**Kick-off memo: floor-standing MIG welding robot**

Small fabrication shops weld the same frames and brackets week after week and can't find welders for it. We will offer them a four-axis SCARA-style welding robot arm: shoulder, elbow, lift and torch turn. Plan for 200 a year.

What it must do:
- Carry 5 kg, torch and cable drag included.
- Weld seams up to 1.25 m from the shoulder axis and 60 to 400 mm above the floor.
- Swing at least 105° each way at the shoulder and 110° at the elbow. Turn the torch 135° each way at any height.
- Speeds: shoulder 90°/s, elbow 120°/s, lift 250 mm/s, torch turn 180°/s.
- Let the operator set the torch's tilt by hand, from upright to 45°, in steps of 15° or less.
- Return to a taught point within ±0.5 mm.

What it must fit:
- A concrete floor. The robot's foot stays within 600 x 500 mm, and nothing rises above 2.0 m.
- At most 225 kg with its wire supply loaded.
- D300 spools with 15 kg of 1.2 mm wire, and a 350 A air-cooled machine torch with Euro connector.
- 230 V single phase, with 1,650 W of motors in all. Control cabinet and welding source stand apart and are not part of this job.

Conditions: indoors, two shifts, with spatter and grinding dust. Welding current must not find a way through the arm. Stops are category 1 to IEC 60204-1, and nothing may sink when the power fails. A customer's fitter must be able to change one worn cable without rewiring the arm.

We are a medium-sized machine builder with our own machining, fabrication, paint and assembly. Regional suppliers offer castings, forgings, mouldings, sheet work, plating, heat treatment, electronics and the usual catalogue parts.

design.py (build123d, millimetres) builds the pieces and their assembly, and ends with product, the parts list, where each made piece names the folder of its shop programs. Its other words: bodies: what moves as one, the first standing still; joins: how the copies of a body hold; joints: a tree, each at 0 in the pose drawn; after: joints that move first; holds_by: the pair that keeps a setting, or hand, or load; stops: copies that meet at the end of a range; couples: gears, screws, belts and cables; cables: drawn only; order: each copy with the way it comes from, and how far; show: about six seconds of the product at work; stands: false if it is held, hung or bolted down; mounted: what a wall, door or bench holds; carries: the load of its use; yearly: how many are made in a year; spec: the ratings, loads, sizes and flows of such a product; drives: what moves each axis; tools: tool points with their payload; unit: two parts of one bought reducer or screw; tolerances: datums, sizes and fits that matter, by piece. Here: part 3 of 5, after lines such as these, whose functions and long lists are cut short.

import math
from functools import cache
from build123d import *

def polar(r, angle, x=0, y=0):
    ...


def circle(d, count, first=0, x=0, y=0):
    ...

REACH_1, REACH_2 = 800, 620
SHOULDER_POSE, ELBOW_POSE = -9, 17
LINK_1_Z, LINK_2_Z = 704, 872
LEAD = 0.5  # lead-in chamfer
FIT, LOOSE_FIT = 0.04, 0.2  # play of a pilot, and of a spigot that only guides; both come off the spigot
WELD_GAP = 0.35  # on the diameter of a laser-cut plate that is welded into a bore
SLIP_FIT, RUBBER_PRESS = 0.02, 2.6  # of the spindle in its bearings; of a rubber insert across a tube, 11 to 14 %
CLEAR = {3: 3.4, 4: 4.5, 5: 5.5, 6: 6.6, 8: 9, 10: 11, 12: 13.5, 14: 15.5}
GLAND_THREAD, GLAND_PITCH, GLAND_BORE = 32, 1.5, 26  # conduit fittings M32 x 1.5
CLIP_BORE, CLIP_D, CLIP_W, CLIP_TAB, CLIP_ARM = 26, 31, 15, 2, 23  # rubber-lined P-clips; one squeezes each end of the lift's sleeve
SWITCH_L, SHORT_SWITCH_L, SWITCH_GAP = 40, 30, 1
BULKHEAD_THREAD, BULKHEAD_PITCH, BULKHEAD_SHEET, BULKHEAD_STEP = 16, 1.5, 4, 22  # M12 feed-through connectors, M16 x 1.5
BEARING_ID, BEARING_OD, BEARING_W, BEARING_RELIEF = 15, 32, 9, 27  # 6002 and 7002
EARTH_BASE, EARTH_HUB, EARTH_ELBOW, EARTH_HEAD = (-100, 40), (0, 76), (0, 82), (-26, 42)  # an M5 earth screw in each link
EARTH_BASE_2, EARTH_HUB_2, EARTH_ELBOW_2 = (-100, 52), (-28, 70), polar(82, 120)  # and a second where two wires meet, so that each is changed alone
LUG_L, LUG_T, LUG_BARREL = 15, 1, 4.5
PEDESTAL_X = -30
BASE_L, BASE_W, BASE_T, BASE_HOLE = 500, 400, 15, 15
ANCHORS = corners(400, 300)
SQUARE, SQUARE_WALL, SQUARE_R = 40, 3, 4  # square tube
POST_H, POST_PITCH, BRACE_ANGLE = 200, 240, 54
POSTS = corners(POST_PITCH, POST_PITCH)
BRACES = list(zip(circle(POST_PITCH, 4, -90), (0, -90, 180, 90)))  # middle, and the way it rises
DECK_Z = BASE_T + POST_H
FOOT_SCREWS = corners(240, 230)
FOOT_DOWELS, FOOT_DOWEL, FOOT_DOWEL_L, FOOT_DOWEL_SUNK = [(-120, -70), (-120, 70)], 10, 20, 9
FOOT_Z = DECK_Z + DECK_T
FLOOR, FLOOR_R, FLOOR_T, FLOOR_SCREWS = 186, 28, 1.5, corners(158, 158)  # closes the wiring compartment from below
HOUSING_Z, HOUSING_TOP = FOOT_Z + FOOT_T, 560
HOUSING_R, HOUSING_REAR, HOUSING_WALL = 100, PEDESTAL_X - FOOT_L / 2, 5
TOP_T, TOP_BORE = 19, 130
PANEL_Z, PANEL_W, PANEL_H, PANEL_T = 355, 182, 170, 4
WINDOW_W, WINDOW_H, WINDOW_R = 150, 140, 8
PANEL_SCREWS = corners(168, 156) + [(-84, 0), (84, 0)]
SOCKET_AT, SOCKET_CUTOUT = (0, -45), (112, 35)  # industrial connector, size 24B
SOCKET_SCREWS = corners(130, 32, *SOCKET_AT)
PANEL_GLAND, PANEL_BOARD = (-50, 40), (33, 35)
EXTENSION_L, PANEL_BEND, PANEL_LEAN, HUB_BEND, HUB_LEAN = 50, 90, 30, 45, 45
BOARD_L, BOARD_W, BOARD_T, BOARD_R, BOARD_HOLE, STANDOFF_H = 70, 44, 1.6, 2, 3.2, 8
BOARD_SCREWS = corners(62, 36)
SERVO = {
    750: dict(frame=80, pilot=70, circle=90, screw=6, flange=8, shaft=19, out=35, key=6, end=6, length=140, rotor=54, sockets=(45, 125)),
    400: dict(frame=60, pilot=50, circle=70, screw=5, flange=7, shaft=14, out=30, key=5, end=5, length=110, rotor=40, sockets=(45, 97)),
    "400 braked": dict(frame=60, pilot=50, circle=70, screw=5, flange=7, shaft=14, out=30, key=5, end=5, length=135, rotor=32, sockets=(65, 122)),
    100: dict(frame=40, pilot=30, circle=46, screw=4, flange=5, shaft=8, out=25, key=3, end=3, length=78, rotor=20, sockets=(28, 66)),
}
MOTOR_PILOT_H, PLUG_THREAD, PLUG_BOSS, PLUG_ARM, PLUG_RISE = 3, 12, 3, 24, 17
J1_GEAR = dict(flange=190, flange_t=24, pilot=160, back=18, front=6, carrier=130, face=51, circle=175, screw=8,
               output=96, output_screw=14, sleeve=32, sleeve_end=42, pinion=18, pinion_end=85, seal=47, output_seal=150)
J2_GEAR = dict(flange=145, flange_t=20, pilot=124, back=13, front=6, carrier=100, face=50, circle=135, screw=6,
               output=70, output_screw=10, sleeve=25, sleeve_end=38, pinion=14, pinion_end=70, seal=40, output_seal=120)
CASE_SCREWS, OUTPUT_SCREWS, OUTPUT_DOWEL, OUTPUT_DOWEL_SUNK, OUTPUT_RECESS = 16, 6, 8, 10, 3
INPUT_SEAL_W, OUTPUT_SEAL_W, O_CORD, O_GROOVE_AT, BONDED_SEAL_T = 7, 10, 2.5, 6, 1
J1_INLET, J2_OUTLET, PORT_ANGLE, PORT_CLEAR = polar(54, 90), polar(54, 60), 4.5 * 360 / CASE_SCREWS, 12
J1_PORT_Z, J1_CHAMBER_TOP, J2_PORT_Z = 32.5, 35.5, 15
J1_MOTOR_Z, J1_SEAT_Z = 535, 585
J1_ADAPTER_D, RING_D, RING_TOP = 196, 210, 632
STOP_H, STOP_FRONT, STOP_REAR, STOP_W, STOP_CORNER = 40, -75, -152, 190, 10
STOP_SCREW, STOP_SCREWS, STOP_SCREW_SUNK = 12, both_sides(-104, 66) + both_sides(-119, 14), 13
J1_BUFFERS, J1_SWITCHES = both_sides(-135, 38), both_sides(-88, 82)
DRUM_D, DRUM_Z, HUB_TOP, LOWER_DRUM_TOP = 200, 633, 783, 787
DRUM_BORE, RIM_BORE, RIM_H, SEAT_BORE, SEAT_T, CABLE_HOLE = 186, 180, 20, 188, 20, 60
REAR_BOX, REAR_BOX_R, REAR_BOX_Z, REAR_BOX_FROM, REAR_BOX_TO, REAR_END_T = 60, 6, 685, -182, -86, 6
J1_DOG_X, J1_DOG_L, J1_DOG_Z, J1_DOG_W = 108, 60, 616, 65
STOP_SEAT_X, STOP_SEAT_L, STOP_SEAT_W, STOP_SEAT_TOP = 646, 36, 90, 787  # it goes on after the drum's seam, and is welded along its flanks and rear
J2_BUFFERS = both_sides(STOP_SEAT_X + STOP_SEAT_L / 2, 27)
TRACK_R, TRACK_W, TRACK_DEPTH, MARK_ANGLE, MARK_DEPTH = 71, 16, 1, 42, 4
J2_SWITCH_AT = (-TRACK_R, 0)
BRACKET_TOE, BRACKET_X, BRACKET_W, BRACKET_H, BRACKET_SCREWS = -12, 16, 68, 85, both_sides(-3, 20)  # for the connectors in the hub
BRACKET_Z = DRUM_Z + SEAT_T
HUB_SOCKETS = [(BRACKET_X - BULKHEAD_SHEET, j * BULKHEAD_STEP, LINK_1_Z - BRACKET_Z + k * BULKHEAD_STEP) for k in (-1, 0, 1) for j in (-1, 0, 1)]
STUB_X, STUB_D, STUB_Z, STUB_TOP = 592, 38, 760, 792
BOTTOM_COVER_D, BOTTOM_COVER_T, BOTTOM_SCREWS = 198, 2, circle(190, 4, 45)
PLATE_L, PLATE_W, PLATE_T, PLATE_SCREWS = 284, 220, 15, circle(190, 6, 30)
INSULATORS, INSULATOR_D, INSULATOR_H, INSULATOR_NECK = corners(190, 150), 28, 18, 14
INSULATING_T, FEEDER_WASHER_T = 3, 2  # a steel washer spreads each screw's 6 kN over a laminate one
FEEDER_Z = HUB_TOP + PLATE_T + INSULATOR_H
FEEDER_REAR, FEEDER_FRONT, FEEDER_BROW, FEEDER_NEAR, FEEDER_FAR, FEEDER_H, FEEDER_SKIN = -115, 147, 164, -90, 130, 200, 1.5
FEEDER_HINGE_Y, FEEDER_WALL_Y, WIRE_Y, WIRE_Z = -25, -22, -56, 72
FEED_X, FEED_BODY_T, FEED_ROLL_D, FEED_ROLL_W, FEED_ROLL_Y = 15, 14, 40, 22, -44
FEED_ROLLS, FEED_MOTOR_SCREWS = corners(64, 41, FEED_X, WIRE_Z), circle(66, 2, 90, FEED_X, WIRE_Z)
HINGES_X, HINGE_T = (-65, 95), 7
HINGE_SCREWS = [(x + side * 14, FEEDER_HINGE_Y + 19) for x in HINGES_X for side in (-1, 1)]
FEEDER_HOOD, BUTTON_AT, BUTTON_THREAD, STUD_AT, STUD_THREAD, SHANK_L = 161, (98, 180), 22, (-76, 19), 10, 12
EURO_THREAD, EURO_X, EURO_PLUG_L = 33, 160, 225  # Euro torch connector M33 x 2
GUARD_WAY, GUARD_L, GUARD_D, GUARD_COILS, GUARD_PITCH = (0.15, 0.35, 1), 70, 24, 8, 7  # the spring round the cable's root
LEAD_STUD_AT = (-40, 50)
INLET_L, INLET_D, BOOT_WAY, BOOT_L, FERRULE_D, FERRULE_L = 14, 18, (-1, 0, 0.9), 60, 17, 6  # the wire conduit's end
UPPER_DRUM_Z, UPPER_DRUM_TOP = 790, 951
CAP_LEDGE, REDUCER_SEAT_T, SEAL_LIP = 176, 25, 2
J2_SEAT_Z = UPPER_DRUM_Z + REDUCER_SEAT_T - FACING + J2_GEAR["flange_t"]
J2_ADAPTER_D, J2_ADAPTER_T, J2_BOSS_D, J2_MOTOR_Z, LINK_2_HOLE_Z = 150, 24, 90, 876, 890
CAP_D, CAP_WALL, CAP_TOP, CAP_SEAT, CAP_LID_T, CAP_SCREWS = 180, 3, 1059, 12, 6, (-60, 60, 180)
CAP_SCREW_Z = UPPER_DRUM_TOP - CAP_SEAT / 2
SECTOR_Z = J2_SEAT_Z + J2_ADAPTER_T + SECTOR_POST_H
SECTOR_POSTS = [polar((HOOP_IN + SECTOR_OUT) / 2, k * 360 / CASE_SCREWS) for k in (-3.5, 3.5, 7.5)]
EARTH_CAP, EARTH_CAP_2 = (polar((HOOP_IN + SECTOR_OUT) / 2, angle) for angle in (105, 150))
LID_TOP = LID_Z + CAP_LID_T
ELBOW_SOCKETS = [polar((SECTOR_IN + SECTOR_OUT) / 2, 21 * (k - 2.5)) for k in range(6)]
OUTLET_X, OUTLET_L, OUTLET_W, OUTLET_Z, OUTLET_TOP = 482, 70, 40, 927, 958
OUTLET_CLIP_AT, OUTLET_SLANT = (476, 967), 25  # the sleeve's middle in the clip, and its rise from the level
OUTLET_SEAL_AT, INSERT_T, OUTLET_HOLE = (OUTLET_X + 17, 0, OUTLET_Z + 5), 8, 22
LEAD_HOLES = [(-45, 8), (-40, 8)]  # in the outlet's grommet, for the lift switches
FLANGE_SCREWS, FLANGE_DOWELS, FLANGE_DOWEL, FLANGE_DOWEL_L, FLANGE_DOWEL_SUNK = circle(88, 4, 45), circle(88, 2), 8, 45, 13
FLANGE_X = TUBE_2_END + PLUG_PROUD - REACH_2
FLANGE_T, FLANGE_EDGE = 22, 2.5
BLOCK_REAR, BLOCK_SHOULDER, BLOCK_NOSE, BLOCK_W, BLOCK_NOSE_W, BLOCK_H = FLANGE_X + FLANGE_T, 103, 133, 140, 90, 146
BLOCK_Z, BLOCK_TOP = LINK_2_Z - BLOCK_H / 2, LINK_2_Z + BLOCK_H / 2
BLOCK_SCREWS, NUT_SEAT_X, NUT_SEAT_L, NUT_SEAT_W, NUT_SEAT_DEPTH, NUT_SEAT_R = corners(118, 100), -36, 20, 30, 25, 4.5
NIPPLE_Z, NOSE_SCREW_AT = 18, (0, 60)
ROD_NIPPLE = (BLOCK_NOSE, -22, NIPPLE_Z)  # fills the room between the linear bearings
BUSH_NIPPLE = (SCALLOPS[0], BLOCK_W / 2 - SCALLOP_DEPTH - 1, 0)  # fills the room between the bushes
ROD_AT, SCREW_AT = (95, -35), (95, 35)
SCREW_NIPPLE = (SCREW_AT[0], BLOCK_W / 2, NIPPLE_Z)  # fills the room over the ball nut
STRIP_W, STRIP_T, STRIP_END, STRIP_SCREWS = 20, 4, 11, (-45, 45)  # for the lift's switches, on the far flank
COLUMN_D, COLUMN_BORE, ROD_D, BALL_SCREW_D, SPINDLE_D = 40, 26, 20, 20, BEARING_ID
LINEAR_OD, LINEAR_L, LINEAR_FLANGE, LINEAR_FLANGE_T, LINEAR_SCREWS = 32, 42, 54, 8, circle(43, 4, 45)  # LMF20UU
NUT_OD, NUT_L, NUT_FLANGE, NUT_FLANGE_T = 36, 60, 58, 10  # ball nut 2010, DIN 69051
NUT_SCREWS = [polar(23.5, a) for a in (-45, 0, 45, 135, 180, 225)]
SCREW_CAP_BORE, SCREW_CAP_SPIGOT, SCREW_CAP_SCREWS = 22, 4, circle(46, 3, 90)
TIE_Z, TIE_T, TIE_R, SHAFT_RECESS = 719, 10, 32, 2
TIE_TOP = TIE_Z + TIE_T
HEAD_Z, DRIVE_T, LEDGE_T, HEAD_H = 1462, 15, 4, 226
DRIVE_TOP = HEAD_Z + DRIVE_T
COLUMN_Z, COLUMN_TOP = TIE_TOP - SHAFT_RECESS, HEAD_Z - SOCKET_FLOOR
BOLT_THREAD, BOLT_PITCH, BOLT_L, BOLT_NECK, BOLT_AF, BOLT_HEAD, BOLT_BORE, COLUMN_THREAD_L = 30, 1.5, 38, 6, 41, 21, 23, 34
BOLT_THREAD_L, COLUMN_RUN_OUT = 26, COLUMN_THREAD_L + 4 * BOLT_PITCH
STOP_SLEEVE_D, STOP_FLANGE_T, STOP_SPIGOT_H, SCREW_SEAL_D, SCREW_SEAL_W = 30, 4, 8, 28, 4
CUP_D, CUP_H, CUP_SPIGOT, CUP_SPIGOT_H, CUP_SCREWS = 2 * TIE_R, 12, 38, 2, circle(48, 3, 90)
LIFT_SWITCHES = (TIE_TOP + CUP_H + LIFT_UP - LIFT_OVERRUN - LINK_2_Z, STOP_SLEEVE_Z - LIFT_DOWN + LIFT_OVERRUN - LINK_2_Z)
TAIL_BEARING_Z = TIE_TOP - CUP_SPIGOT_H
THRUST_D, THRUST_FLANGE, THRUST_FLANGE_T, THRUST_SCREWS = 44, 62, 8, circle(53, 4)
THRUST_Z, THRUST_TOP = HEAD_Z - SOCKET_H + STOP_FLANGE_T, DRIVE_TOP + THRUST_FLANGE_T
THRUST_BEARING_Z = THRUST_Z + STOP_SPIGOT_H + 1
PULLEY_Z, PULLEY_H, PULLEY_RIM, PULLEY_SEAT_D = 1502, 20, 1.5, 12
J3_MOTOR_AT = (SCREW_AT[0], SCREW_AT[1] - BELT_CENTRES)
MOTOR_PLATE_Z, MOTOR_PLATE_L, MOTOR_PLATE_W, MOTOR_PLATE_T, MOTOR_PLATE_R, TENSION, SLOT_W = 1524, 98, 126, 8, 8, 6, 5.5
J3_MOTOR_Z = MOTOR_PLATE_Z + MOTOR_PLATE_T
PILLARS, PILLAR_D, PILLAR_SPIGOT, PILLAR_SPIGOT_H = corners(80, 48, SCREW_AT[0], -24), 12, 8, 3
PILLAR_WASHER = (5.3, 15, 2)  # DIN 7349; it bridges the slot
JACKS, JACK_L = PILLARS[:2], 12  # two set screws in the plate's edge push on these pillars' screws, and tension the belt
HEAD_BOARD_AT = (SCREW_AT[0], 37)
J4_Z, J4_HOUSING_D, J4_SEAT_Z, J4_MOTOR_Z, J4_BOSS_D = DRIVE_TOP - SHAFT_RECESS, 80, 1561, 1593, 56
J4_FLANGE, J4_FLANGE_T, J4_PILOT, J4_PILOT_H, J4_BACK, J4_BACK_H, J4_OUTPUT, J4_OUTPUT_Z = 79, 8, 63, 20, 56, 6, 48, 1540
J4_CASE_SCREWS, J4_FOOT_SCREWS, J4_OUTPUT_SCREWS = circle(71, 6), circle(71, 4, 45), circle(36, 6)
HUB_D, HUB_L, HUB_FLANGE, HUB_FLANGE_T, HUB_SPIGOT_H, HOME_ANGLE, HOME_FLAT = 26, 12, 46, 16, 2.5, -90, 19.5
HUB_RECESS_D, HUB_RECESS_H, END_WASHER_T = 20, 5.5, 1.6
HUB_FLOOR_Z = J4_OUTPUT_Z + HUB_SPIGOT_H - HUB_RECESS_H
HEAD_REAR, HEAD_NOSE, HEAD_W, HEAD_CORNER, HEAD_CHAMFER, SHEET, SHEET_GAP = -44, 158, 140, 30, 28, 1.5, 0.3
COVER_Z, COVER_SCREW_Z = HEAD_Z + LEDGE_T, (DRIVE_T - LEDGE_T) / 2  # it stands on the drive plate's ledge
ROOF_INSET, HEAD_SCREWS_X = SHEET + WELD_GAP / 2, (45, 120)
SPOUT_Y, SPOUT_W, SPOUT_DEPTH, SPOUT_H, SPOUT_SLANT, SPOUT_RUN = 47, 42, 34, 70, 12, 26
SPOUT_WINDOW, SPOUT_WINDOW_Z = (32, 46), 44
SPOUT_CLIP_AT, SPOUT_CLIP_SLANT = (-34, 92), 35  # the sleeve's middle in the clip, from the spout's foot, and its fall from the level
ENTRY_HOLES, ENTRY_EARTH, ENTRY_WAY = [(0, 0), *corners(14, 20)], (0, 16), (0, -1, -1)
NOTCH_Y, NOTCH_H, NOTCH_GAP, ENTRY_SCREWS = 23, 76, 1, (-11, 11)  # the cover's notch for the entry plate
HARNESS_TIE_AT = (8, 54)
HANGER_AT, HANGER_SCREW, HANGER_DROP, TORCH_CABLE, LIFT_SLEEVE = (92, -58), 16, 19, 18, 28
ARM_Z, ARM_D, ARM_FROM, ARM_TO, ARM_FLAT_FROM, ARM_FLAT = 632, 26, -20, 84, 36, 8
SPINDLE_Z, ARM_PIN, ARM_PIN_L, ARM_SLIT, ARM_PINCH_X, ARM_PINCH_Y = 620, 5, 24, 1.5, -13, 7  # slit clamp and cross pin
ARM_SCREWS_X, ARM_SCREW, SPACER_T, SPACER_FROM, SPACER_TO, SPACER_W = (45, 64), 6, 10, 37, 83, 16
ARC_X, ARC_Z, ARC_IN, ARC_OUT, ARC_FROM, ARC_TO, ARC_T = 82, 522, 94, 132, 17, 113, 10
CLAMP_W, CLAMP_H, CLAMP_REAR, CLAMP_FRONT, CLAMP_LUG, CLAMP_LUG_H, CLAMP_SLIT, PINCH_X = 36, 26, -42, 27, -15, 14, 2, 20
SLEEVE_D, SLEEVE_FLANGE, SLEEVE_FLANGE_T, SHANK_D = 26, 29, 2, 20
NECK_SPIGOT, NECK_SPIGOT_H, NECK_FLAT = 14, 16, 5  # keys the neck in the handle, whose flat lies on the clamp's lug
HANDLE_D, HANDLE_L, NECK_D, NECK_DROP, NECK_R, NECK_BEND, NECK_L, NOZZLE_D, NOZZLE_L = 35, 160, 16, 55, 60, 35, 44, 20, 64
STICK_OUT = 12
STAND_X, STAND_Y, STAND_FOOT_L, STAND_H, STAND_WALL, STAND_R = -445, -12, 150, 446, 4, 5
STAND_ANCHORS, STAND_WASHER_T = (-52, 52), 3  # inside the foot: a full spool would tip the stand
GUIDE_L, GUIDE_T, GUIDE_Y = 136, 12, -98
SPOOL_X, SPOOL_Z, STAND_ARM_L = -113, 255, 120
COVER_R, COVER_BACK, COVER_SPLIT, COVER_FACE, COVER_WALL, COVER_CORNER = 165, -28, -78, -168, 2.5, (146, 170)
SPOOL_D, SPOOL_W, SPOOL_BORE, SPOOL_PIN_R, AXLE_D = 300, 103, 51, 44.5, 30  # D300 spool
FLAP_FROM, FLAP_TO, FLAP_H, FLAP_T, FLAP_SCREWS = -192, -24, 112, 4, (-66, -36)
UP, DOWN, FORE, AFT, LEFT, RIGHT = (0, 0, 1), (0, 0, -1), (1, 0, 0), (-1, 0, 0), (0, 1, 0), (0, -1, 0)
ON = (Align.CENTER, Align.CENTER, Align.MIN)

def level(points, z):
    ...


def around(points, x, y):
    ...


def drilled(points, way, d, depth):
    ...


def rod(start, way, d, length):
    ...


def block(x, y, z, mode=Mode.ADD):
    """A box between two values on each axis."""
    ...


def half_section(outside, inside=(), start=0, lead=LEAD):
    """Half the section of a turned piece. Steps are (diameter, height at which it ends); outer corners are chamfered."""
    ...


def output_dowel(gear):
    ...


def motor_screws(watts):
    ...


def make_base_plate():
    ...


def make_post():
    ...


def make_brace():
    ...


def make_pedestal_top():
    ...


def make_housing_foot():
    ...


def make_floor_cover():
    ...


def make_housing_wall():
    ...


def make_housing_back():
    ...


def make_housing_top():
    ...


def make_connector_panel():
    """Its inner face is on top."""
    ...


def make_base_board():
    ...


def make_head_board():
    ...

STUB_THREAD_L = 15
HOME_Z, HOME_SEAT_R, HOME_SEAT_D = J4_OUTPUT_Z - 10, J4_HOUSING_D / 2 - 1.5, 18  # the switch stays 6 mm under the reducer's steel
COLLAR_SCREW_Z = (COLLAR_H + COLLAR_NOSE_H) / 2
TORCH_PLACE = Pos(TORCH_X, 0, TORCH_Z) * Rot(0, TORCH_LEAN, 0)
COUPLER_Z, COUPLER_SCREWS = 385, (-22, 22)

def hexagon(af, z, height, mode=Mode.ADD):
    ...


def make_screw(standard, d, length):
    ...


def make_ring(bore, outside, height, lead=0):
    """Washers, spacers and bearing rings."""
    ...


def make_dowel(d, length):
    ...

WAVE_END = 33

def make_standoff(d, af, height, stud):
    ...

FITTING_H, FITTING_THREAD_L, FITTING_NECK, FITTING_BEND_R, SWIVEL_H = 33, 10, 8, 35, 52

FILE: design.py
def make_swivel_gland():
    with BuildPart() as part:
        hexagon(44, 0, 9)
        revolve(half_section([(GLAND_THREAD, 0), (42, 10), (54, 34), (41, 37), (45, SWIVEL_H)], start=-FITTING_THREAD_L, lead=2), Axis.Z)
        for angle in (45, 225):  # for a hook spanner
            drilled([(*polar(24, angle), 16)], (*polar(1, angle), 0), 5, 5)
        drilled([(0, 0, SWIVEL_H)], DOWN, GLAND_BORE, SWIVEL_H + FITTING_THREAD_L)
        drilled([(0, 0, SWIVEL_H)], DOWN, GLAND_THREAD, FITTING_THREAD_L + 2)
    return part.part


SOCKET_BODY_H, INSERT_DEPTH = 29, 14


def make_base_socket():
    """Bulkhead housing with its insert and levers; z = 0 lies on the panel."""
    with BuildPart() as part:
        with BuildSketch():
            RectangleRounded(140, 43, 4)
        extrude(amount=4)
        with BuildSketch():
            RectangleRounded(120, 43, 4)
        extrude(amount=SOCKET_BODY_H)
        block((-52, 52), (-16, 16), (-INSERT_DEPTH, 0))
        for side in (-1, 1):
            block(sorted((side * 60, side * 66)), (-10, 10), (12, SOCKET_BODY_H))
        drilled(level(around(SOCKET_SCREWS, 0, -SOCKET_AT[1]), 0), UP, CLEAR[4], 4)
    return part.part


def make_base_hood():
    with BuildPart() as part:
        for z, length, width in ((0, 120, 50), (52, 112, 40)):
            with BuildSketch(Plane.XY.offset(z)):
                RectangleRounded(length, width, 5)
        loft()
    return part.part


def make_cable_hanger():
    """A screw mount with its tie; z = 0 lies under the drive plate."""
    with BuildPart() as part:
        block((-HANGER_SCREW - 7, 5), (-7, 7), (-4, 0))
        block((-2.5, 2.5), (-2, 2), (-HANGER_DROP, 0))
        rod((-2.5, 0, -HANGER_DROP), FORE, TORCH_CABLE + 5, 5)
        drilled([(-2.5, 0, -HANGER_DROP)], FORE, TORCH_CABLE + 2, 5)
        drilled([(-HANGER_SCREW, 0, 0)], DOWN, CLEAR[5], 4)
    return part.part


def make_stub_grommet():
    core = GLAND_THREAD - GLAND_PITCH
    top = STUB_TOP - STUB_Z - STUB_THREAD_L
    with BuildPart() as part:
        revolve(half_section([(core + 3, 0), (core, top), (GLAND_THREAD - 0.2, top + 2)], [(GLAND_BORE, top + 2)], start=-2), Axis.Z)
    return part.part


def make_entry_grommet():
    """Closes the entry plate's window round the six cables; z = 0 lies on the plate's outside."""
    with BuildPart() as part:
        for z, height, lip in ((-SHEET - 1.5, 1.5, 1.5), (-SHEET, SHEET, 0), (0, 1.5, 1.5)):
            with BuildSketch(Plane.XY.offset(z)):
                RectangleRounded(SPOUT_WINDOW[0] + 2 * lip, SPOUT_WINDOW[1] + 2 * lip, WINDOW_R + lip)
            extrude(amount=height)
        for holes, d in ((ENTRY_HOLES, 7), ([ENTRY_EARTH], 3.5)):
            drilled([Vector(x, y, 0) - Vector(ENTRY_WAY) * 10 for x, y in holes], ENTRY_WAY, d, 30)
    return part.part

def box_grommet(length, width, off_centre, d):
    """Closes a cable box round the harness, and keeps it off the cut edge; about its hole."""
    less = 2 * SQUARE_WALL - RUBBER_PRESS
    with BuildPart() as part:
        with BuildSketch():
            with Locations((-off_centre, 0)):
                RectangleRounded(length - less, width - less, REAR_BOX_R - less / 2)
        extrude(amount=INSERT_T / 2, both=True)
        drilled([(0, 0, -INSERT_T)], UP, d, 2 * INSERT_T)
    return part.part


def make_outlet_grommet():
    with BuildPart() as part:
        add(box_grommet(OUTLET_L, OUTLET_W, OUTLET_SEAL_AT[0] - OUTLET_X, OUTLET_HOLE))
        drilled(level(LEAD_HOLES, -INSERT_T), UP, 3.5, 2 * INSERT_T)
    return part.part


def make_hub_grommet():
    return box_grommet(REAR_BOX, REAR_BOX, 0, GLAND_BORE)


def make_tube_insert():
    """Closes the stand's arm. Its ribs, 1 mm oversize, are drawn as they lie in the tube."""
    inside = SQUARE - 2 * STAND_WALL + FIT
    with BuildPart() as part:
        for z, height, side, r, mode in ((0, 3, SQUARE, STAND_R, Mode.ADD), (-12, 12, inside, STAND_R - STAND_WALL, Mode.ADD), (-12, 12, inside - 4, 1, Mode.SUBTRACT)):
            with BuildSketch(Plane.XY.offset(z)):
                RectangleRounded(side, side, r)
            extrude(amount=height, mode=mode)
    return part.part


# ---- Wire feeder; z = 0 is its underside
def feeder_side(plane):
    with BuildSketch(plane) as side:
        Polygon((FEEDER_REAR, 0), (FEEDER_FRONT, 0), (FEEDER_BROW, FEEDER_H), (FEEDER_REAR, FEEDER_H))
        fillet(side.vertices().group_by(Axis.Y)[0], 10)
    return side.sketch


BOOT_PLACE = Plane((FEEDER_REAR - INLET_L, WIRE_Y, WIRE_Z), z_dir=BOOT_WAY).location


def make_feeder_case():
    near, t = FEEDER_NEAR + FEEDER_SKIN, FEEDER_SKIN
    with BuildPart() as part:
        with BuildSketch(Plane.XZ.offset(-near)) as side:
            Polygon((FEEDER_REAR, 0), (FEEDER_FRONT, 0), (FEEDER_FRONT, 132), (FEEDER_HOOD, 140), (FEEDER_HOOD, FEEDER_H), (FEEDER_REAR, FEEDER_H))
            fillet(side.vertices().group_by(Axis.Y)[0], 10)
        extrude(amount=near - FEEDER_FAR)
        block((FEEDER_REAR + t, FEEDER_FRONT - t), (near, FEEDER_FAR - t), (t + 2, FEEDER_H - t), Mode.SUBTRACT)
        block((FEEDER_REAR, FEEDER_BROW), (near, FEEDER_HINGE_Y), (FEEDER_H - t, FEEDER_H), Mode.SUBTRACT)
        block((FEEDER_REAR, FEEDER_FRONT), (FEEDER_WALL_Y, FEEDER_WALL_Y + t), (t + 2, FEEDER_H - t))  # partition
        extrude(feeder_side(Plane.XZ.offset(-FEEDER_FAR)), 4)  # far cheek
        for x, y in INSULATORS:
            rod((x, y, 0), UP, 16, 12)
        drilled(level(INSULATORS, 0), UP, 8, 12)
        for x, y in HINGE_SCREWS:
            rod((x, y, FEEDER_H), DOWN, 8, 9)
        drilled(level(HINGE_SCREWS, FEEDER_H), DOWN, 4, 9)
        drilled([(x, FEEDER_WALL_Y, z) for x, z in FEED_MOTOR_SCREWS], LEFT, CLEAR[6], t)
        rod((FEEDER_FRONT, *STUD_AT), AFT, 18, SHANK_L)
        drilled([(FEEDER_FRONT, *STUD_AT)], AFT, STUD_THREAD, SHANK_L)
        drilled([(FEEDER_HOOD, *BUTTON_AT)], AFT, BUTTON_THREAD, FEEDER_HOOD - FEEDER_FRONT + t)
        for y in (15, 62):  # wire inch and gas test buttons
            rod((FEEDER_FRONT, y, 166), FORE, 14, 20)
        rod((FEEDER_FRONT - 10, FEEDER_FAR, 181), LEFT, 14, 24)  # hinge knob of the far door
        rod((FEEDER_FRONT, WIRE_Y, WIRE_Z), FORE, 54, EURO_X - FEEDER_FRONT)
        rod((EURO_X, WIRE_Y, WIRE_Z), FORE, EURO_THREAD, 12)
        rod((FEEDER_REAR, WIRE_Y, WIRE_Z), AFT, INLET_D, INLET_L)  # wire inlet, with the conduit's boot on a ball joint
        with Locations(BOOT_PLACE):
            Sphere(INLET_D / 2 + 2)
            Cone(INLET_D / 2 + 1, FERRULE_D / 2, BOOT_L, align=ON)
        rod((LEAD_STUD_AT[0], FEEDER_FAR, LEAD_STUD_AT[1]), LEFT, 30, 16)  # welding lead, gas and control
    return part.part


def make_feeder_door():
    with BuildPart() as part:
        extrude(feeder_side(Plane.XZ.offset(-FEEDER_NEAR)), -FEEDER_SKIN)
        block((FEEDER_REAR, FEEDER_BROW - 1), (FEEDER_NEAR, FEEDER_HINGE_Y), (FEEDER_H - FEEDER_SKIN, FEEDER_H))
        for x in HINGES_X:
            with BuildSketch(Plane.YZ.offset(x)):
                Polygon(*[(FEEDER_HINGE_Y + y, FEEDER_H + z) for y, z in ((-32, 0), (32, 0), (29, HINGE_T), (8, HINGE_T), (5, 16), (-5, 16), (-8, HINGE_T), (-29, HINGE_T))])
            extrude(amount=26, both=True)
        drilled(level(HINGE_SCREWS, FEEDER_H), UP, CLEAR[4], HINGE_T)
        block((-6, 20), (FEEDER_NEAR - 3, FEEDER_NEAR), (24, 72))  # slide latch
        block((0, 14), (FEEDER_NEAR - 3, FEEDER_NEAR - 0.5), (36, 52), Mode.SUBTRACT)
    return part.part


def make_feeder_button():
    with BuildPart() as part:
        revolve(half_section([(BUTTON_THREAD, 0), (26, 5), (30, 14)], start=-SHANK_L, lead=2), Axis.Z)
    return part.part


def make_feeder_stud():
    with BuildPart() as part:
        hexagon(17, 0, 14)
        rod((0, 0, 0), DOWN, STUD_THREAD, SHANK_L)
    return part.part


def make_feed_drive():
    """Cast body with wire guides, pressure arms and tensioners."""
    with BuildPart() as part:
        block((-55, 85), (FEEDER_WALL_Y - FEED_BODY_T, FEEDER_WALL_Y), (WIRE_Z - 50, WIRE_Z + 56))
        for x, z in FEED_ROLLS:
            rod((x, FEEDER_WALL_Y, z), RIGHT, 34, FEEDER_WALL_Y - FEED_ROLL_Y)
            rod((x, FEED_ROLL_Y, z), RIGHT, 11.9, FEED_ROLL_W)
        drilled([(x, FEED_ROLL_Y - FEED_ROLL_W, z) for x, z in FEED_ROLLS], LEFT, 8, 16)
        drilled([(x, FEEDER_WALL_Y, z) for x, z in FEED_MOTOR_SCREWS], RIGHT, CLEAR[6], FEED_BODY_T)
        for start, end in ((FEEDER_REAR + FEEDER_SKIN, -34), (0, 30), (64, FEEDER_FRONT - FEEDER_SKIN)):
            rod((start, WIRE_Y, WIRE_Z), FORE, 8, end - start)
        for x in (-49, 15, 79):
            block((x - 6, x + 6), (WIRE_Y - 8, FEEDER_WALL_Y), (WIRE_Z - 8, WIRE_Z + 8))
        for x, lever in ((-49, (-55, 10)), (79, (20, 85))):
            block(lever, (WIRE_Y - 8, FEEDER_WALL_Y), (WIRE_Z + 44, WIRE_Z + 56))
            rod((x, WIRE_Y, WIRE_Z), UP, 6, 60)
            rod((x, WIRE_Y, WIRE_Z + 56), UP, 22, 40)
    return part.part


def make_feed_roll():
    with BuildPart() as part:
        revolve(half_section([(FEED_ROLL_D, 8), (FEED_ROLL_D - 1.5, 9), (FEED_ROLL_D, 15), (FEED_ROLL_D - 1.5, 16), (FEED_ROLL_D, FEED_ROLL_W)], [(12, FEED_ROLL_W)], lead=0.3), Axis.Z)
        drilled(level(circle(26, 4, 45), 0), UP, 4, FEED_ROLL_W)
    return part.part


def make_feed_motor():
    """24 V worm gear motor and gas valve behind the partition."""
    y = FEEDER_WALL_Y + FEEDER_SKIN
    with BuildPart() as part:
        rod((FEED_X, y, WIRE_Z), LEFT, 84, 46)
        rod((FEED_X, y + 36, WIRE_Z + 40), AFT, 64, 120)
        block((30, 120), (y, y + 8), (WIRE_Z - 12, WIRE_Z + 12))
        rod((105, y, WIRE_Z), LEFT, 30, 55)
        drilled([(x, y, z) for x, z in FEED_MOTOR_SCREWS], LEFT, 6, 13)
    return part.part


# ---- Torch
GUARD_PLACE = Plane((0, 0, EURO_PLUG_L), z_dir=GUARD_WAY).location


def make_torch_plug():
    with BuildPart() as part:
        revolve(half_section([(52, 40), (44, 46), (50, 145), (42, 180), (34, 186), (44, 216), (30, EURO_PLUG_L)], lead=2), Axis.Z)
        with Locations(GUARD_PLACE):
            Sphere(GUARD_D / 2 + 1)
            Cylinder(TORCH_CABLE / 2 + 0.5, GUARD_L, align=ON)
        with Locations(*[GUARD_PLACE * Pos(0, 0, GUARD_L - 2 - k * GUARD_PITCH) for k in range(GUARD_COILS)]):  # drawn as rings
            Cylinder(GUARD_D / 2, 3)
        with BuildSketch(Plane.XZ):  # terminal box underneath
            Polygon((0, 60), (40, 66), (50, 80), (50, 142), (0, 142))
        extrude(amount=14, both=True)
        drilled([(0, 0, 0)], UP, EURO_THREAD, 14)
    return part.part


NECK_END = (NECK_R * (math.cos(math.radians(NECK_BEND)) - 1), 0, -NECK_DROP - NECK_R * math.sin(math.radians(NECK_BEND)))
NOZZLE_PLACE = Pos(NECK_END) * Rot(0, 180 + NECK_BEND, 0) * Pos(0, 0, NECK_L)


def neck_spigot(play):
    with BuildSketch(Plane.XY.offset(SLEEVE_FLANGE_T)) as section:
        Circle(NECK_SPIGOT / 2 - play)
        with Locations((NECK_FLAT - play, 0)):
            Rectangle(NECK_SPIGOT, NECK_SPIGOT, align=(Align.MIN, Align.CENTER), mode=Mode.SUBTRACT)
    return section.sketch


def make_torch_handle():
    with BuildPart() as part:
        revolve(half_section([(HANDLE_D, SLEEVE_FLANGE_T + HANDLE_L)], start=SLEEVE_FLANGE_T, lead=1.5), Axis.Z)
        for side in (-1, 1):  # either flat clocks the torch on the clamp's lug
            block(sorted((side * (CLAMP_LUG + SLIP_FIT), -side * HANDLE_D)), (-HANDLE_D, HANDLE_D), (0, CLAMP_LUG_H + 1), Mode.SUBTRACT)
        extrude(neck_spigot(0), NECK_SPIGOT_H + 1, mode=Mode.SUBTRACT)
    return part.part


def make_torch_neck():
    with BuildPart() as part:
        with BuildLine(Plane.XZ) as line:
            Line((0, 0), (0, -NECK_DROP))
            bend = JernArc((0, -NECK_DROP), (0, -1), NECK_R, -NECK_BEND)
            PolarLine(bend @ 1, NECK_L, direction=bend % 1)
        with BuildSketch():
            Circle(NECK_D / 2)
        sweep(path=line.line)
        rod((0, 0, SLEEVE_FLANGE_T), DOWN, SHANK_D - FIT, CLAMP_H + SLEEVE_FLANGE_T + 2)
        extrude(neck_spigot(SLIP_FIT / 2), NECK_SPIGOT_H)
        with Locations(NOZZLE_PLACE * Rot(180, 0, 0)):
            Cylinder(NOZZLE_D / 2 - 0.5, 20, align=ON)
    return part.part


def make_torch_nozzle():
    with BuildPart() as part:
        with BuildSketch(Plane.XZ):
            r = NOZZLE_D / 2
            Polygon((r - 3, 0), (r + 0.5, 0), (r + 0.5, 5), (r, 5), (r, NOZZLE_L - 14), (r - 2, NOZZLE_L), (r - 3.5, NOZZLE_L), (r - 1.5, NOZZLE_L - 14), (r - 1.5, 12), (r - 3, 12))
        revolve(axis=Axis.Z)
    return part.part


def make_contact_tip():
    """With its holder, and the wire that sticks out."""
    with BuildPart() as part:
        revolve(half_section([(NOZZLE_D - 6, 12), (11, 34), (7, NOZZLE_L - 2), (1.2, NOZZLE_L + STICK_OUT)], lead=0.3), Axis.Z)
    return part.part


# ---- Spool; z runs along its axis from the stand's arm toward the lid
def cover_outline(z, inset):
    x, y = COVER_CORNER
    touch = math.degrees(math.acos(COVER_R / math.hypot(x, y)))
    towards = math.degrees(math.atan2(y, x))
    with BuildSketch(Plane.XY.offset(z)) as outline:
        Circle(COVER_R - inset)
        scale_by = (COVER_R - inset) / COVER_R
        Polygon((0, 0), polar(COVER_R - inset, towards - touch), (x * scale_by, y * scale_by), polar(COVER_R - inset, towards + touch))
        fillet(outline.vertices().sort_by_distance((x, y))[0], 16 - inset)
    return outline.sketch


BACK_Z, SPLIT_Z, FACE_Z = (-y - SQUARE / 2 for y in (COVER_BACK, COVER_SPLIT, COVER_FACE))
CATCH_Z, CATCH_H, CATCH = SPLIT_Z + 5, 3, 0.5  # the lid snaps over a bead
SPOOL_FROM = -GUIDE_Y - SQUARE / 2 - SPOOL_W / 2


def make_cover_back():
    with BuildPart() as part:
        extrude(cover_outline(BACK_Z, 0), SPLIT_Z - BACK_Z)
        fillet(part.edges().group_by(Axis.Z)[0], 6)
        extrude(cover_outline(BACK_Z + COVER_WALL, COVER_WALL), SPLIT_Z, mode=Mode.SUBTRACT)
        extrude(cover_outline(SPLIT_Z - 3, 0), 3)
        extrude(cover_outline(SPLIT_Z, COVER_WALL + 0.1), CATCH_Z - SPLIT_Z)
        extrude(cover_outline(CATCH_Z, COVER_WALL - CATCH), CATCH_H, taper=15)
        extrude(cover_outline(SPLIT_Z - 3, 2 * COVER_WALL), SPLIT_Z, mode=Mode.SUBTRACT)
        rod((0, 0, 0), UP, 50, BACK_Z)
        drilled([(0, 0, 0)], UP, AXLE_D + 0.5, SPLIT_Z)
    return part.part


def make_cover_lid():
    nose, step = FACE_Z - 45, FACE_Z - 24
    with BuildPart() as part:
        extrude(cover_outline(SPLIT_Z, 0), nose - SPLIT_Z)
        fillet(part.edges().group_by(Axis.Z)[-1], 1.5)
        for d, start, end, r in ((2 * COVER_R - 4, nose, step, 3), (2 * COVER_R - 12, step, FACE_Z, 8)):
            rod((0, 0, start), UP, d, end - start)
            fillet(part.edges().sort_by(Axis.Z)[-1], r)
        extrude(cover_outline(SPLIT_Z, COVER_WALL), nose - SPLIT_Z - COVER_WALL, mode=Mode.SUBTRACT)
        drilled([(0, 0, SPLIT_Z)], UP, 2 * (COVER_R - COVER_WALL) - 8, step - SPLIT_Z - COVER_WALL)
        extrude(cover_outline(CATCH_Z, COVER_WALL - CATCH - 0.1), CATCH_H, mode=Mode.SUBTRACT)
        drilled([(0, 0, SPLIT_Z)], UP, 2 * COVER_R - 22, FACE_Z - SPLIT_Z - COVER_WALL)
        drilled([(-SPOOL_X, 0, -GUIDE_Y - SQUARE / 2)], LEFT, 16, 2 * COVER_R)  # the wire's way out
    return part.part


AXLE_Z = BACK_Z + COVER_WALL
HUB_END = SPOOL_FROM + SPOOL_W


def make_spool_axle():
    """Its foot goes through the cover and stands on the arm's steel."""
    with BuildPart() as part:
        revolve(half_section([(AXLE_D, AXLE_Z), (60, AXLE_Z + 6), (AXLE_D, HUB_END - 10), (AXLE_D + 10, HUB_END - 4)]), Axis.Z)
        drilled([(0, 0, 0)], UP, 10, 26)
    return part.part


def make_spool_hub():
    """Turns on the axle against its friction brake."""
    with BuildPart() as part:
        revolve(half_section([(110, SPOOL_FROM), (SPOOL_BORE - 0.5, HUB_END + 12)], [(AXLE_D + 0.1, HUB_END - 10), (AXLE_D + 11, HUB_END + 12)], start=AXLE_Z + 6), Axis.Z)
        rod((SPOOL_PIN_R, 0, SPOOL_FROM), UP, 9, 10)
    return part.part


def make_spool_nut():
    with BuildPart() as part:
        revolve(half_section([(80, 4), (66, 12)], [(SPOOL_BORE - 0.5, 12)]), Axis.Z)
    return part.part


def make_wire_spool():
    with BuildPart() as part:
        revolve(half_section([(SPOOL_D, 5), (SPOOL_D - 40, SPOOL_W - 5), (SPOOL_D, SPOOL_W)], [(SPOOL_BORE, SPOOL_W)]), Axis.Z)
        drilled([(SPOOL_PIN_R, 0, 0)], UP, 10, 12)
    return part.part


WIRE_FITTING_H = 24


def make_wire_fitting():
    with BuildPart() as part:
        revolve(half_section([(12, 0), (13, WIRE_FITTING_H)], start=-GUIDE_T - 10), Axis.Z)
        hexagon(15, 0, 6)
        drilled([(0, 0, WIRE_FITTING_H)], DOWN, 4, 2 * WIRE_FITTING_H)
    return part.part


def make_lead_coupler():
    """Insulated block where the welding source's lead, gas hose and control cable plug in."""
    with BuildPart() as part:
        with BuildSketch():
            RectangleRounded(36, 56, 4)
        extrude(amount=4)
        block((-18, 18), (-15, 15), (0, 30))
        drilled([(0, y, 0) for y in COUPLER_SCREWS], UP, CLEAR[4], 4)
    return part.part


# ======== Places
BASE = Location()
PEDESTAL = Pos(PEDESTAL_X, 0, 0)
LINK_1 = Rot(0, 0, SHOULDER_POSE)
ELBOW = LINK_1 * Pos(REACH_1, 0, 0)
LINK_2 = ELBOW * Rot(0, 0, ELBOW_POSE)
SLIDE = LINK_2 * Pos(REACH_2, 0, 0)
ROD, SCREW = SLIDE * Pos(*ROD_AT), SLIDE * Pos(*SCREW_AT)
STAND = Pos(STAND_X, STAND_Y, 0)
OVER = Rot(180, 0, 0)  # upside down
FACING_FORE = Plane.YZ.location  # z along +x, x along +y
FACING_AFT = Plane((0, 0, 0), x_dir=RIGHT, z_dir=AFT).location
FACING_RIGHT = Plane.XZ.location  # z along -y, y up
FACING_LEFT = Rot(-90, 0, 0)
PANEL = Pos(HOUSING_REAR - PANEL_T, 0, PANEL_Z) * FACING_FORE
J1_MOTOR = Pos(0, 0, J1_MOTOR_Z) * Rot(0, 0, 180)
J1_REDUCER = Pos(0, 0, J1_SEAT_Z)
J1_CARRIER = LINK_1 * J1_REDUCER * Rot(0, 0, -60)
HUB_FLOOR = LINK_1 * Pos(0, 0, DRUM_Z + SEAT_T) * OVER
ELBOW_SEAT = ELBOW * Pos(0, 0, LOWER_DRUM_TOP - SEAT_T)
J2_MOTOR = LINK_2 * Pos(0, 0, J2_MOTOR_Z) * Rot(0, 0, 180) * OVER
J2_REDUCER = LINK_2 * Pos(0, 0, J2_SEAT_Z) * OVER
J2_CARRIER = ELBOW * Pos(0, 0, J2_SEAT_Z) * Rot(0, 0, 60) * OVER
J3_MOTOR = SLIDE * Pos(*J3_MOTOR_AT, J3_MOTOR_Z) * Rot(0, 0, 90) * OVER
J4_MOTOR = SLIDE * Pos(0, 0, J4_MOTOR_Z) * Rot(0, 0, 90) * OVER
J4_REDUCER = SLIDE * Pos(0, 0, J4_OUTPUT_Z)
FLANGE = SLIDE * Pos(FLANGE_X, 0, LINK_2_Z) * FACING_FORE
FEEDER = LINK_1 * Pos(0, 0, FEEDER_Z)
TORCH_PLUG = FEEDER * Pos(EURO_X, WIRE_Y, WIRE_Z) * Rot(0, 90, 0)
TORCH = SLIDE * TORCH_PLACE
ARC_FACE = SLIDE * Pos(0, -ARM_FLAT - SPACER_T, 0) * FACING_RIGHT
SPOOL = STAND * Pos(SPOOL_X, -SQUARE / 2, SPOOL_Z) * FACING_RIGHT
COUPLER = STAND * Pos(-SQUARE / 2, 0, COUPLER_Z) * FACING_AFT
BOLTS = [SLIDE * Pos(0, 0, TIE_Z) * OVER, SLIDE * Pos(0, 0, J4_Z)]
COLLAR = BOLTS[0] * Pos(0, 0, BOLT_HEAD) * Rot(0, 0, -90)
BLOCK_ENDS = [Pos(0, 0, BLOCK_TOP), Pos(0, 0, BLOCK_Z) * OVER]
BOARDS = [PANEL * Pos(*PANEL_BOARD, PANEL_T), SLIDE * Pos(*HEAD_BOARD_AT, J3_MOTOR_Z)]
SWITCHES = [Pos(*at, J1_DOG_Z - SWITCH_GAP) for at in J1_SWITCHES]
ELBOW_SWITCH = ELBOW * Pos(*J2_SWITCH_AT, UPPER_DRUM_Z + TRACK_DEPTH - SWITCH_GAP)
STRIP = SLIDE * Plane((SCREW_AT[0], BLOCK_W / 2, LINK_2_Z), x_dir=AFT, z_dir=LEFT).location
STRIP_SWITCHES = [STRIP * Pos(0, y, SCREW_AT[1] + d / 2 + SWITCH_GAP - BLOCK_W / 2) * OVER for y, d in zip(LIFT_SWITCHES, (CUP_D, STOP_SLEEVE_D))]
HOME = SLIDE * Rot(0, 0, HOME_ANGLE) * Pos(HUB_FLANGE / 2 + 1, 0, HOME_Z) * FACING_AFT
SHOULDER_PINS, ELBOW_PINS = [Pos(*at, HOUSING_TOP + STOP_H) for at in J1_BUFFERS], [LINK_1 * Pos(*at, STOP_SEAT_TOP) for at in J2_BUFFERS]
HUB_BULKHEADS = [LINK_1 * Pos(x, y, BRACKET_Z + z) * FACING_AFT for x, y, z in HUB_SOCKETS]
ELBOW_BULKHEADS = [LINK_2 * Pos(*at, SECTOR_Z + BULKHEAD_SHEET) for at in ELBOW_SOCKETS]
EXTENSION, SWIVEL = PANEL * Pos(*PANEL_GLAND) * OVER, LINK_2 * Pos(0, 0, LID_TOP)
PANEL_FITTING = EXTENSION * Pos(0, 0, EXTENSION_L) * Rot(0, 0, PANEL_LEAN - 90)
HUB_FITTING = LINK_1 * Pos(REAR_BOX_FROM - REAR_END_T, 0, REAR_BOX_Z) * FACING_AFT * Rot(0, 0, -90 - HUB_LEAN)
FITTINGS = [LINK_1 * Pos(STUB_X, 0, STUB_TOP), SWIVEL * Pos(0, 0, SWIVEL_H)]
GRIPS = [EXTENSION, HUB_FITTING, FITTINGS[0], SWIVEL]  # the last is in the gland's fixed end, so that the twist stays in the loop
SPOUT = SLIDE * Pos(HEAD_REAR + SHEET_GAP, SPOUT_Y, COVER_Z)
CLIPS = [LINK_2 * Pos(OUTLET_CLIP_AT[0], OUTLET_W / 2 - SQUARE_WALL - CLIP_D / 2, OUTLET_CLIP_AT[1]) * Rot(0, 90 + OUTLET_SLANT, 0),
         SPOUT * Pos(SPOUT_CLIP_AT[0], SPOUT_W / 2 - SHEET - CLIP_D / 2, SPOUT_CLIP_AT[1]) * Rot(0, SPOUT_CLIP_SLANT - 90, 0)]
HANGERS = [SLIDE * Pos(*HANGER_AT, HEAD_Z), SLIDE * Pos(*HARNESS_TIE_AT, DRIVE_TOP) * OVER]
LUGS = [Pos(*EARTH_BASE, HOUSING_TOP - TOP_T) * OVER, HUB_FLOOR * Pos(*EARTH_HUB) * OVER,
        LINK_2 * Pos(*EARTH_ELBOW, UPPER_DRUM_Z + REDUCER_SEAT_T), SLIDE * Pos(*EARTH_HEAD, DRIVE_TOP) * Rot(0, 0, 90),
        LINK_2 * Pos(*EARTH_CAP, SECTOR_Z + BULKHEAD_SHEET),
        Pos(*EARTH_BASE_2, HOUSING_TOP - TOP_T) * OVER, HUB_FLOOR * Pos(*EARTH_HUB_2) * OVER * Rot(0, 0, 120),
        LINK_2 * Pos(*EARTH_ELBOW_2, UPPER_DRUM_Z + REDUCER_SEAT_T) * Rot(0, 0, 30), LINK_2 * Pos(*EARTH_CAP_2, SECTOR_Z + BULKHEAD_SHEET) * Rot(0, 0, 45)]
NIPPLES = [Pos(*J1_INLET, J1_MOTOR_Z) * OVER, LINK_2 * Rot(0, 0, PORT_ANGLE) * Pos((SEAT_BORE - WELD_GAP) / 2, 0, UPPER_DRUM_Z + J2_PORT_Z) * FACING_FORE,
           *[SLIDE * Pos(0, 0, LINK_2_Z) * Pos(at) * facing for at, facing in ((ROD_NIPPLE, FACING_FORE), (BUSH_NIPPLE, FACING_LEFT), (SCREW_NIPPLE, FACING_LEFT))]]
VENTS = [Rot(0, 0, PORT_ANGLE) * Pos(RING_D / 2 - LEAD, 0, J1_SEAT_Z + J1_PORT_Z) * FACING_FORE,
         J2_MOTOR * Pos(*J2_OUTLET, J2_MOTOR_Z - J2_SEAT_Z - J2_ADAPTER_T) * OVER]
ENTRY = SPOUT * Pos(0, 0, SPOUT_WINDOW_Z) * FACING_AFT
MOTORS = [(J1_MOTOR, 750, (35, 0)), (J2_MOTOR, 400, (-35, 0)), (J3_MOTOR, "400 braked", (-125, -125)), (J4_MOTOR, 100, (150, 135))]
PLUGS = [place * Pos(SERVO[watts]["frame"] / 2 + PLUG_BOSS, 0, -z) * Rot(0, 90, 0) * Rot(0, 0, clock)
         for place, watts, clocks in MOTORS for z, clock in zip(SERVO[watts]["sockets"], clocks)]


def spots(frame, points, z, turn=Location()):
    return [frame * Pos(x, y, z) * turn for x, y in points]


def motor_screw_spots(place, watts):
    return spots(place, motor_screws(watts), -SERVO[watts]["flange"], OVER)


# Each kind of screw: standard, size, length, and where its copies sit.
SCREWS = {
    "Anchor screw": ("ISO4762", 12, BASE_T + 2.5, spots(PEDESTAL, ANCHORS, BASE_T + 2.5)),  # drawn down to the floor; 90 more go into the concrete
    "Foot screw": ("ISO4762", 12, 40, spots(PEDESTAL, FOOT_SCREWS, HOUSING_Z + 2.5)),
    "Floor screw": ("ISO7380", 4, 10, spots(PEDESTAL, FLOOR_SCREWS, FOOT_Z - FLOOR_T, OVER)),
    "Panel screw": ("ISO7380", 5, 10, spots(PANEL, PANEL_SCREWS, 0, OVER)),
    "Socket screw": ("ISO4762", 4, 8, spots(PANEL, SOCKET_SCREWS, -4, OVER)),
    "Earth screw": ("ISO7380", 5, 10, [lug * Pos(0, 0, LUG_T) for lug in LUGS]),
    "Board screw": ("ISO4762", 3, 6, [spot for board in BOARDS for spot in spots(board, BOARD_SCREWS, STANDOFF_H + BOARD_T)]),
    "J1 motor screw": ("ISO4762", 6, 20, motor_screw_spots(J1_MOTOR, 750)),
    "J1 gear screw": ("ISO4762", 6, 60, [J1_MOTOR * Pos(0, 0, J1_GEAR["pinion_end"] + BONDED_SEAL_T)]),
    "J1 case screw": ("ISO4762", 8, 80, spots(BASE, circle(J1_GEAR["circle"], CASE_SCREWS), RING_TOP - 9)),
    "J1 output screw": ("ISO4762", J1_GEAR["output_screw"], 35, spots(LINK_1, circle(J1_GEAR["output"], OUTPUT_SCREWS), DRUM_Z + SEAT_T)),
    "Stop block screw": ("ISO4762", STOP_SCREW, 45, spots(BASE, STOP_SCREWS, HOUSING_TOP + STOP_H - STOP_SCREW_SUNK)),
    "Vent plug": ("ISO4026", 6, 6, VENTS),
    "Bracket screw": ("ISO4762", 5, 12, spots(LINK_1, BRACKET_SCREWS, BRACKET_Z + BULKHEAD_SHEET)),
    "Feeder plate screw": ("ISO4762", 5, 20, spots(LINK_1, PLATE_SCREWS, HUB_TOP + PLATE_T - 6)),
    "Feeder screw": ("ISO4762", 8, 50, spots(LINK_1, INSULATORS, HUB_TOP - INSULATING_T - FEEDER_WASHER_T, OVER)),
    "Hinge screw": ("ISO7380", 4, 14, spots(FEEDER, HINGE_SCREWS, FEEDER_H + HINGE_T)),
    "Feed motor screw": ("ISO4762", 6, 25, [FEEDER * Pos(x, FEEDER_WALL_Y - FEED_BODY_T, z) * FACING_RIGHT for x, z in FEED_MOTOR_SCREWS]),
    "Feed roll screw": ("ISO7380", 8, 12, [FEEDER * Pos(x, FEED_ROLL_Y - FEED_ROLL_W, z) * FACING_RIGHT for x, z in FEED_ROLLS]),
    "Bottom cover screw": ("ISO7380", 4, 10, spots(ELBOW, BOTTOM_SCREWS, DRUM_Z, OVER)),
    "J2 output screw": ("ISO4762", 10, 35, spots(ELBOW_SEAT, circle(J2_GEAR["output"], OUTPUT_SCREWS), 0, OVER)),
    "J2 case screw": ("ISO4762", 6, 55, spots(LINK_2, circle(J2_GEAR["circle"], CASE_SCREWS), J2_SEAT_Z + J2_ADAPTER_T)),
    "J2 motor screw": ("ISO4762", 5, 16, motor_screw_spots(J2_MOTOR, 400)),
    "J2 gear screw": ("ISO4762", 5, 50, [J2_MOTOR * Pos(0, 0, J2_GEAR["pinion_end"] + BONDED_SEAL_T)]),

    "Cap set screw": ("ISO4026", 5, 10, [LINK_2 * Rot(0, 0, angle) * Pos(CAP_D / 2 + 10, 0, CAP_SCREW_Z) * FACING_FORE for angle in CAP_SCREWS]),
    "Lid screw": ("ISO7380", 5, 14, spots(LINK_2, SECTOR_POSTS, LID_TOP)),
    "Clip screw": ("ISO7380", 5, 14, [clip * Pos(CLIP_ARM, CLIP_D / 2 + wall, 0) * FACING_LEFT for clip, wall in zip(CLIPS, (SQUARE_WALL, SHEET))]),
    "Flange screw": ("ISO4762", 10, 30, spots(FLANGE, FLANGE_SCREWS, FLANGE_T - 11)),
    "Block screw": ("ISO4762", 8, 40, spots(FLANGE, BLOCK_SCREWS, 8.5, OVER)),
    "Nose screw": ("ISO7380", 4, 8, [SLIDE * Pos(0, 0, LINK_2_Z) * Pos(BLOCK_NOSE, *NOSE_SCREW_AT) * FACING_FORE]),  # closes the thread for a cable clip
    "Strip screw": ("ISO4762", 5, 12, spots(STRIP, [(0, y) for y in STRIP_SCREWS], STRIP_T)),
    "Linear bearing screw": ("ISO4762", 5, 12, [spot for end in BLOCK_ENDS for spot in spots(ROD * end, LINEAR_SCREWS, LINEAR_FLANGE_T - 5)]),
    "Screw cap screw": ("ISO4762", 5, 12, spots(SCREW, SCREW_CAP_SCREWS, BLOCK_TOP + LINEAR_FLANGE_T - 5)),
    "Ball nut screw": ("ISO7380", 6, 20, spots(SCREW, NUT_SCREWS, BLOCK_Z - NUT_FLANGE_T, OVER)),
    "Rod bottom bolt": ("ISO4017", 10, 30, [ROD * Pos(0, 0, TIE_Z - 2.5) * OVER]),
    "Rod top screw": ("ISO4762", 10, 30, [ROD * Pos(0, 0, DRIVE_TOP)]),
    "Tail cup screw": ("ISO7380", 5, 20, spots(SCREW, CUP_SCREWS, TIE_Z, OVER)),
    "Thrust housing screw": ("ISO4762", 5, 20, spots(SCREW, THRUST_SCREWS, THRUST_TOP)),
    "Pillar screw": ("ISO4762", 5, 70, spots(SLIDE, PILLARS, J3_MOTOR_Z + PILLAR_WASHER[2])),
    "Jack screw": ("ISO4026", 4, JACK_L, [SLIDE * Pos(x, y - 5 / 2 - JACK_L, J3_MOTOR_Z - MOTOR_PLATE_T / 2) * FACING_RIGHT for x, y in JACKS]),
    "J3 motor screw": ("ISO4762", 5, 14, motor_screw_spots(J3_MOTOR, 400)),
    "Pulley set screw": ("ISO4026", 4, 4, [J3_MOTOR * Pos(-SERVO[400]["shaft"] / 2 - 4, 0, J3_MOTOR_Z - PULLEY_Z - PULLEY_H / 2) * FACING_AFT,
                                           SCREW * Pos(-PULLEY_SEAT_D / 2 - 4, 0, PULLEY_Z + PULLEY_H / 2) * FACING_AFT]),
    "J4 housing screw": ("ISO4762", 4, 16, spots(SLIDE, J4_FOOT_SCREWS, HEAD_Z + 4.5, OVER)),
    "J4 case screw": ("ISO4762", 4, 25, spots(SLIDE, J4_CASE_SCREWS, J4_SEAT_Z + 2 * J4_FLANGE_T)),
    "J4 motor screw": ("ISO4762", 4, 12, motor_screw_spots(J4_MOTOR, 100)),
    "J4 gear screw": ("ISO4762", 3, 16, [J4_MOTOR * Pos(0, 0, WAVE_END)]),
    "J4 output screw": ("ISO4762", 4, 25, spots(J4_REDUCER, J4_OUTPUT_SCREWS, -HUB_FLANGE_T, OVER)),
    "Collar set screw": ("ISO4026", 5, 6, [COLLAR * Pos((SPINDLE_D - SLIP_FIT) / 2 + 6, 0, COLLAR_SCREW_Z) * FACING_FORE]),
    "Spindle screw": ("ISO7380", 6, 16, [SLIDE * Pos(0, 0, HUB_FLOOR_Z + END_WASHER_T)]),
    "Head cover screw": ("ISO7380", 4, 8, [SLIDE * Pos(x, side * HEAD_W / 2, COVER_Z + COVER_SCREW_Z) * facing
                                           for side, facing in ((-1, FACING_RIGHT), (1, FACING_LEFT)) for x in HEAD_SCREWS_X]),
    "Entry screw": ("ISO7380", 4, 8, spots(ENTRY, [(x, COVER_SCREW_Z - SPOUT_WINDOW_Z) for x in ENTRY_SCREWS], 0)),
    "Hanger screw": ("ISO7380", 5, 12, [hanger * Pos(-HANGER_SCREW, 0, -4) * OVER for hanger in HANGERS]),
    "Arm screw": ("ISO4762", 6, 20, [SLIDE * Pos(ARM_PINCH_X, ARM_PINCH_Y, ARM_Z) * FACING_LEFT]),
    "Arc screw": ("ISO4762", ARM_SCREW, 35, spots(ARC_FACE, [(x, ARM_Z) for x in ARM_SCREWS_X], ARC_T)),
    "Pinch screw": ("ISO4762", 5, 30, [TORCH * Pos(PINCH_X, CLAMP_W / 2 - 5, -CLAMP_H / 2) * FACING_LEFT]),
    "Stand anchor": ("ISO4762", 8, STAND_WALL + STAND_WASHER_T,  # drawn down to the floor; 60 more go into the concrete
                     spots(STAND, [(0, y) for y in STAND_ANCHORS], STAND_WALL + STAND_WASHER_T)),
    "Flap screw": ("ISO7380", 4, 8, [STAND * Pos(-SQUARE / 2 - FLAP_T, y, SQUARE / 2) * FACING_AFT for y in FLAP_SCREWS]),
    "Coupler screw": ("ISO7380", 4, 8, spots(COUPLER, [(0, y) for y in COUPLER_SCREWS], 4)),
    "Axle screw": ("ISO4762", 10, 25, [SPOOL * Pos(0, 0, -STAND_WALL) * OVER]),
}


def screws(name):
    *kind, places = SCREWS[name]
    return [place * make_screw(*kind) for place in places]


def placed(places, piece):
    return [place * piece for place in places]


SPINDLE_BEARING = BOLTS[0] * Pos(0, 0, BOLT_HEAD - BEARING_W)
THRUST_BEARINGS = [SCREW * Pos(0, 0, z) for z in (THRUST_BEARING_Z, THRUST_TOP - BEARING_W)]
OUTPUT_DOWELS = [carrier * Pos(*output_dowel(gear)[0], gear["face"] - OUTPUT_DOWEL_SUNK) for carrier, gear in ((J1_CARRIER, J1_GEAR), (J2_CARRIER, J2_GEAR))]
TAIL_BEARING = SCREW * Pos(0, 0, TAIL_BEARING_Z)
STEADY_BEARING = SLIDE * Pos(0, 0, COLUMN_Z + COLUMN_RUN_OUT)  # with the spindle bearing it takes the torch's moment
ROD_BUFFERS = [ROD * Pos(0, 0, TIE_TOP), ROD * Pos(0, 0, BLOCK_TOP + LINEAR_FLANGE_T), SCREW * Pos(0, 0, BLOCK_TOP + LINEAR_FLANGE_T)]

if __name__ == "__main__":
    assembly = Compound(children=[
        PEDESTAL * make_base_plate(),  # Base plate-1
        *placed(spots(PEDESTAL, POSTS, BASE_T), make_post()),  # Post
        *placed([PEDESTAL * Pos(*middle, BASE_T + POST_H / 2) * Rot(0, 0, heading) * Rot(0, -BRACE_ANGLE, 0) for middle, heading in BRACES], make_brace()),  # Brace
        PEDESTAL * Pos(0, 0, DECK_Z) * make_pedestal_top(),  # Pedestal top-1
        *placed(spots(PEDESTAL, ANCHORS, BASE_T), make_ring(13, 24, 2.5)),  # Anchor washer
        *screws("Anchor screw"),  # Anchor screw
        *placed(spots(PEDESTAL, FOOT_DOWELS, FOOT_Z - FOOT_DOWEL_SUNK), make_dowel(FOOT_DOWEL, FOOT_DOWEL_L)),  # Foot dowel
        PEDESTAL * Pos(0, 0, FOOT_Z) * make_housing_foot(),  # Housing foot-1
        Pos(0, 0, HOUSING_Z) * make_housing_wall(),  # Housing wall-1
        Pos(0, 0, HOUSING_Z) * make_housing_back(),  # Housing back-1
        Pos(0, 0, HOUSING_TOP - TOP_T) * make_housing_top(),  # Housing top-1
        PEDESTAL * Pos(0, 0, FOOT_Z - FLOOR_T) * make_floor_cover(),  # Floor cover-1
        *screws("Floor screw"),  # Floor screw
        *placed(spots(PEDESTAL, FOOT_SCREWS, HOUSING_Z), make_ring(13, 24, 2.5)),  # Foot washer
        *screws("Foot screw"),  # Foot screw
        PANEL * make_connector_panel(),  # Connector panel-1
        *screws("Panel screw"),  # Panel screw
        PANEL * Pos(*SOCKET_AT) * OVER * make_base_socket(),  # Base socket-1
        PANEL * Pos(*SOCKET_AT, -SOCKET_BODY_H) * OVER * make_base_hood(),  # Base hood-1
        *screws("Socket screw"),  # Socket screw
        *placed([spot for board in BOARDS for spot in spots(board, BOARD_SCREWS, 0)], make_standoff(3, 5.5, STANDOFF_H, 4)),  # Standoff
        BOARDS[0] * Pos(0, 0, STANDOFF_H) * make_base_board(),  # Base board-1
        BOARDS[1] * Pos(0, 0, STANDOFF_H) * make_head_board(),  # Head board-1
        *screws("Board screw"),  # Board screw
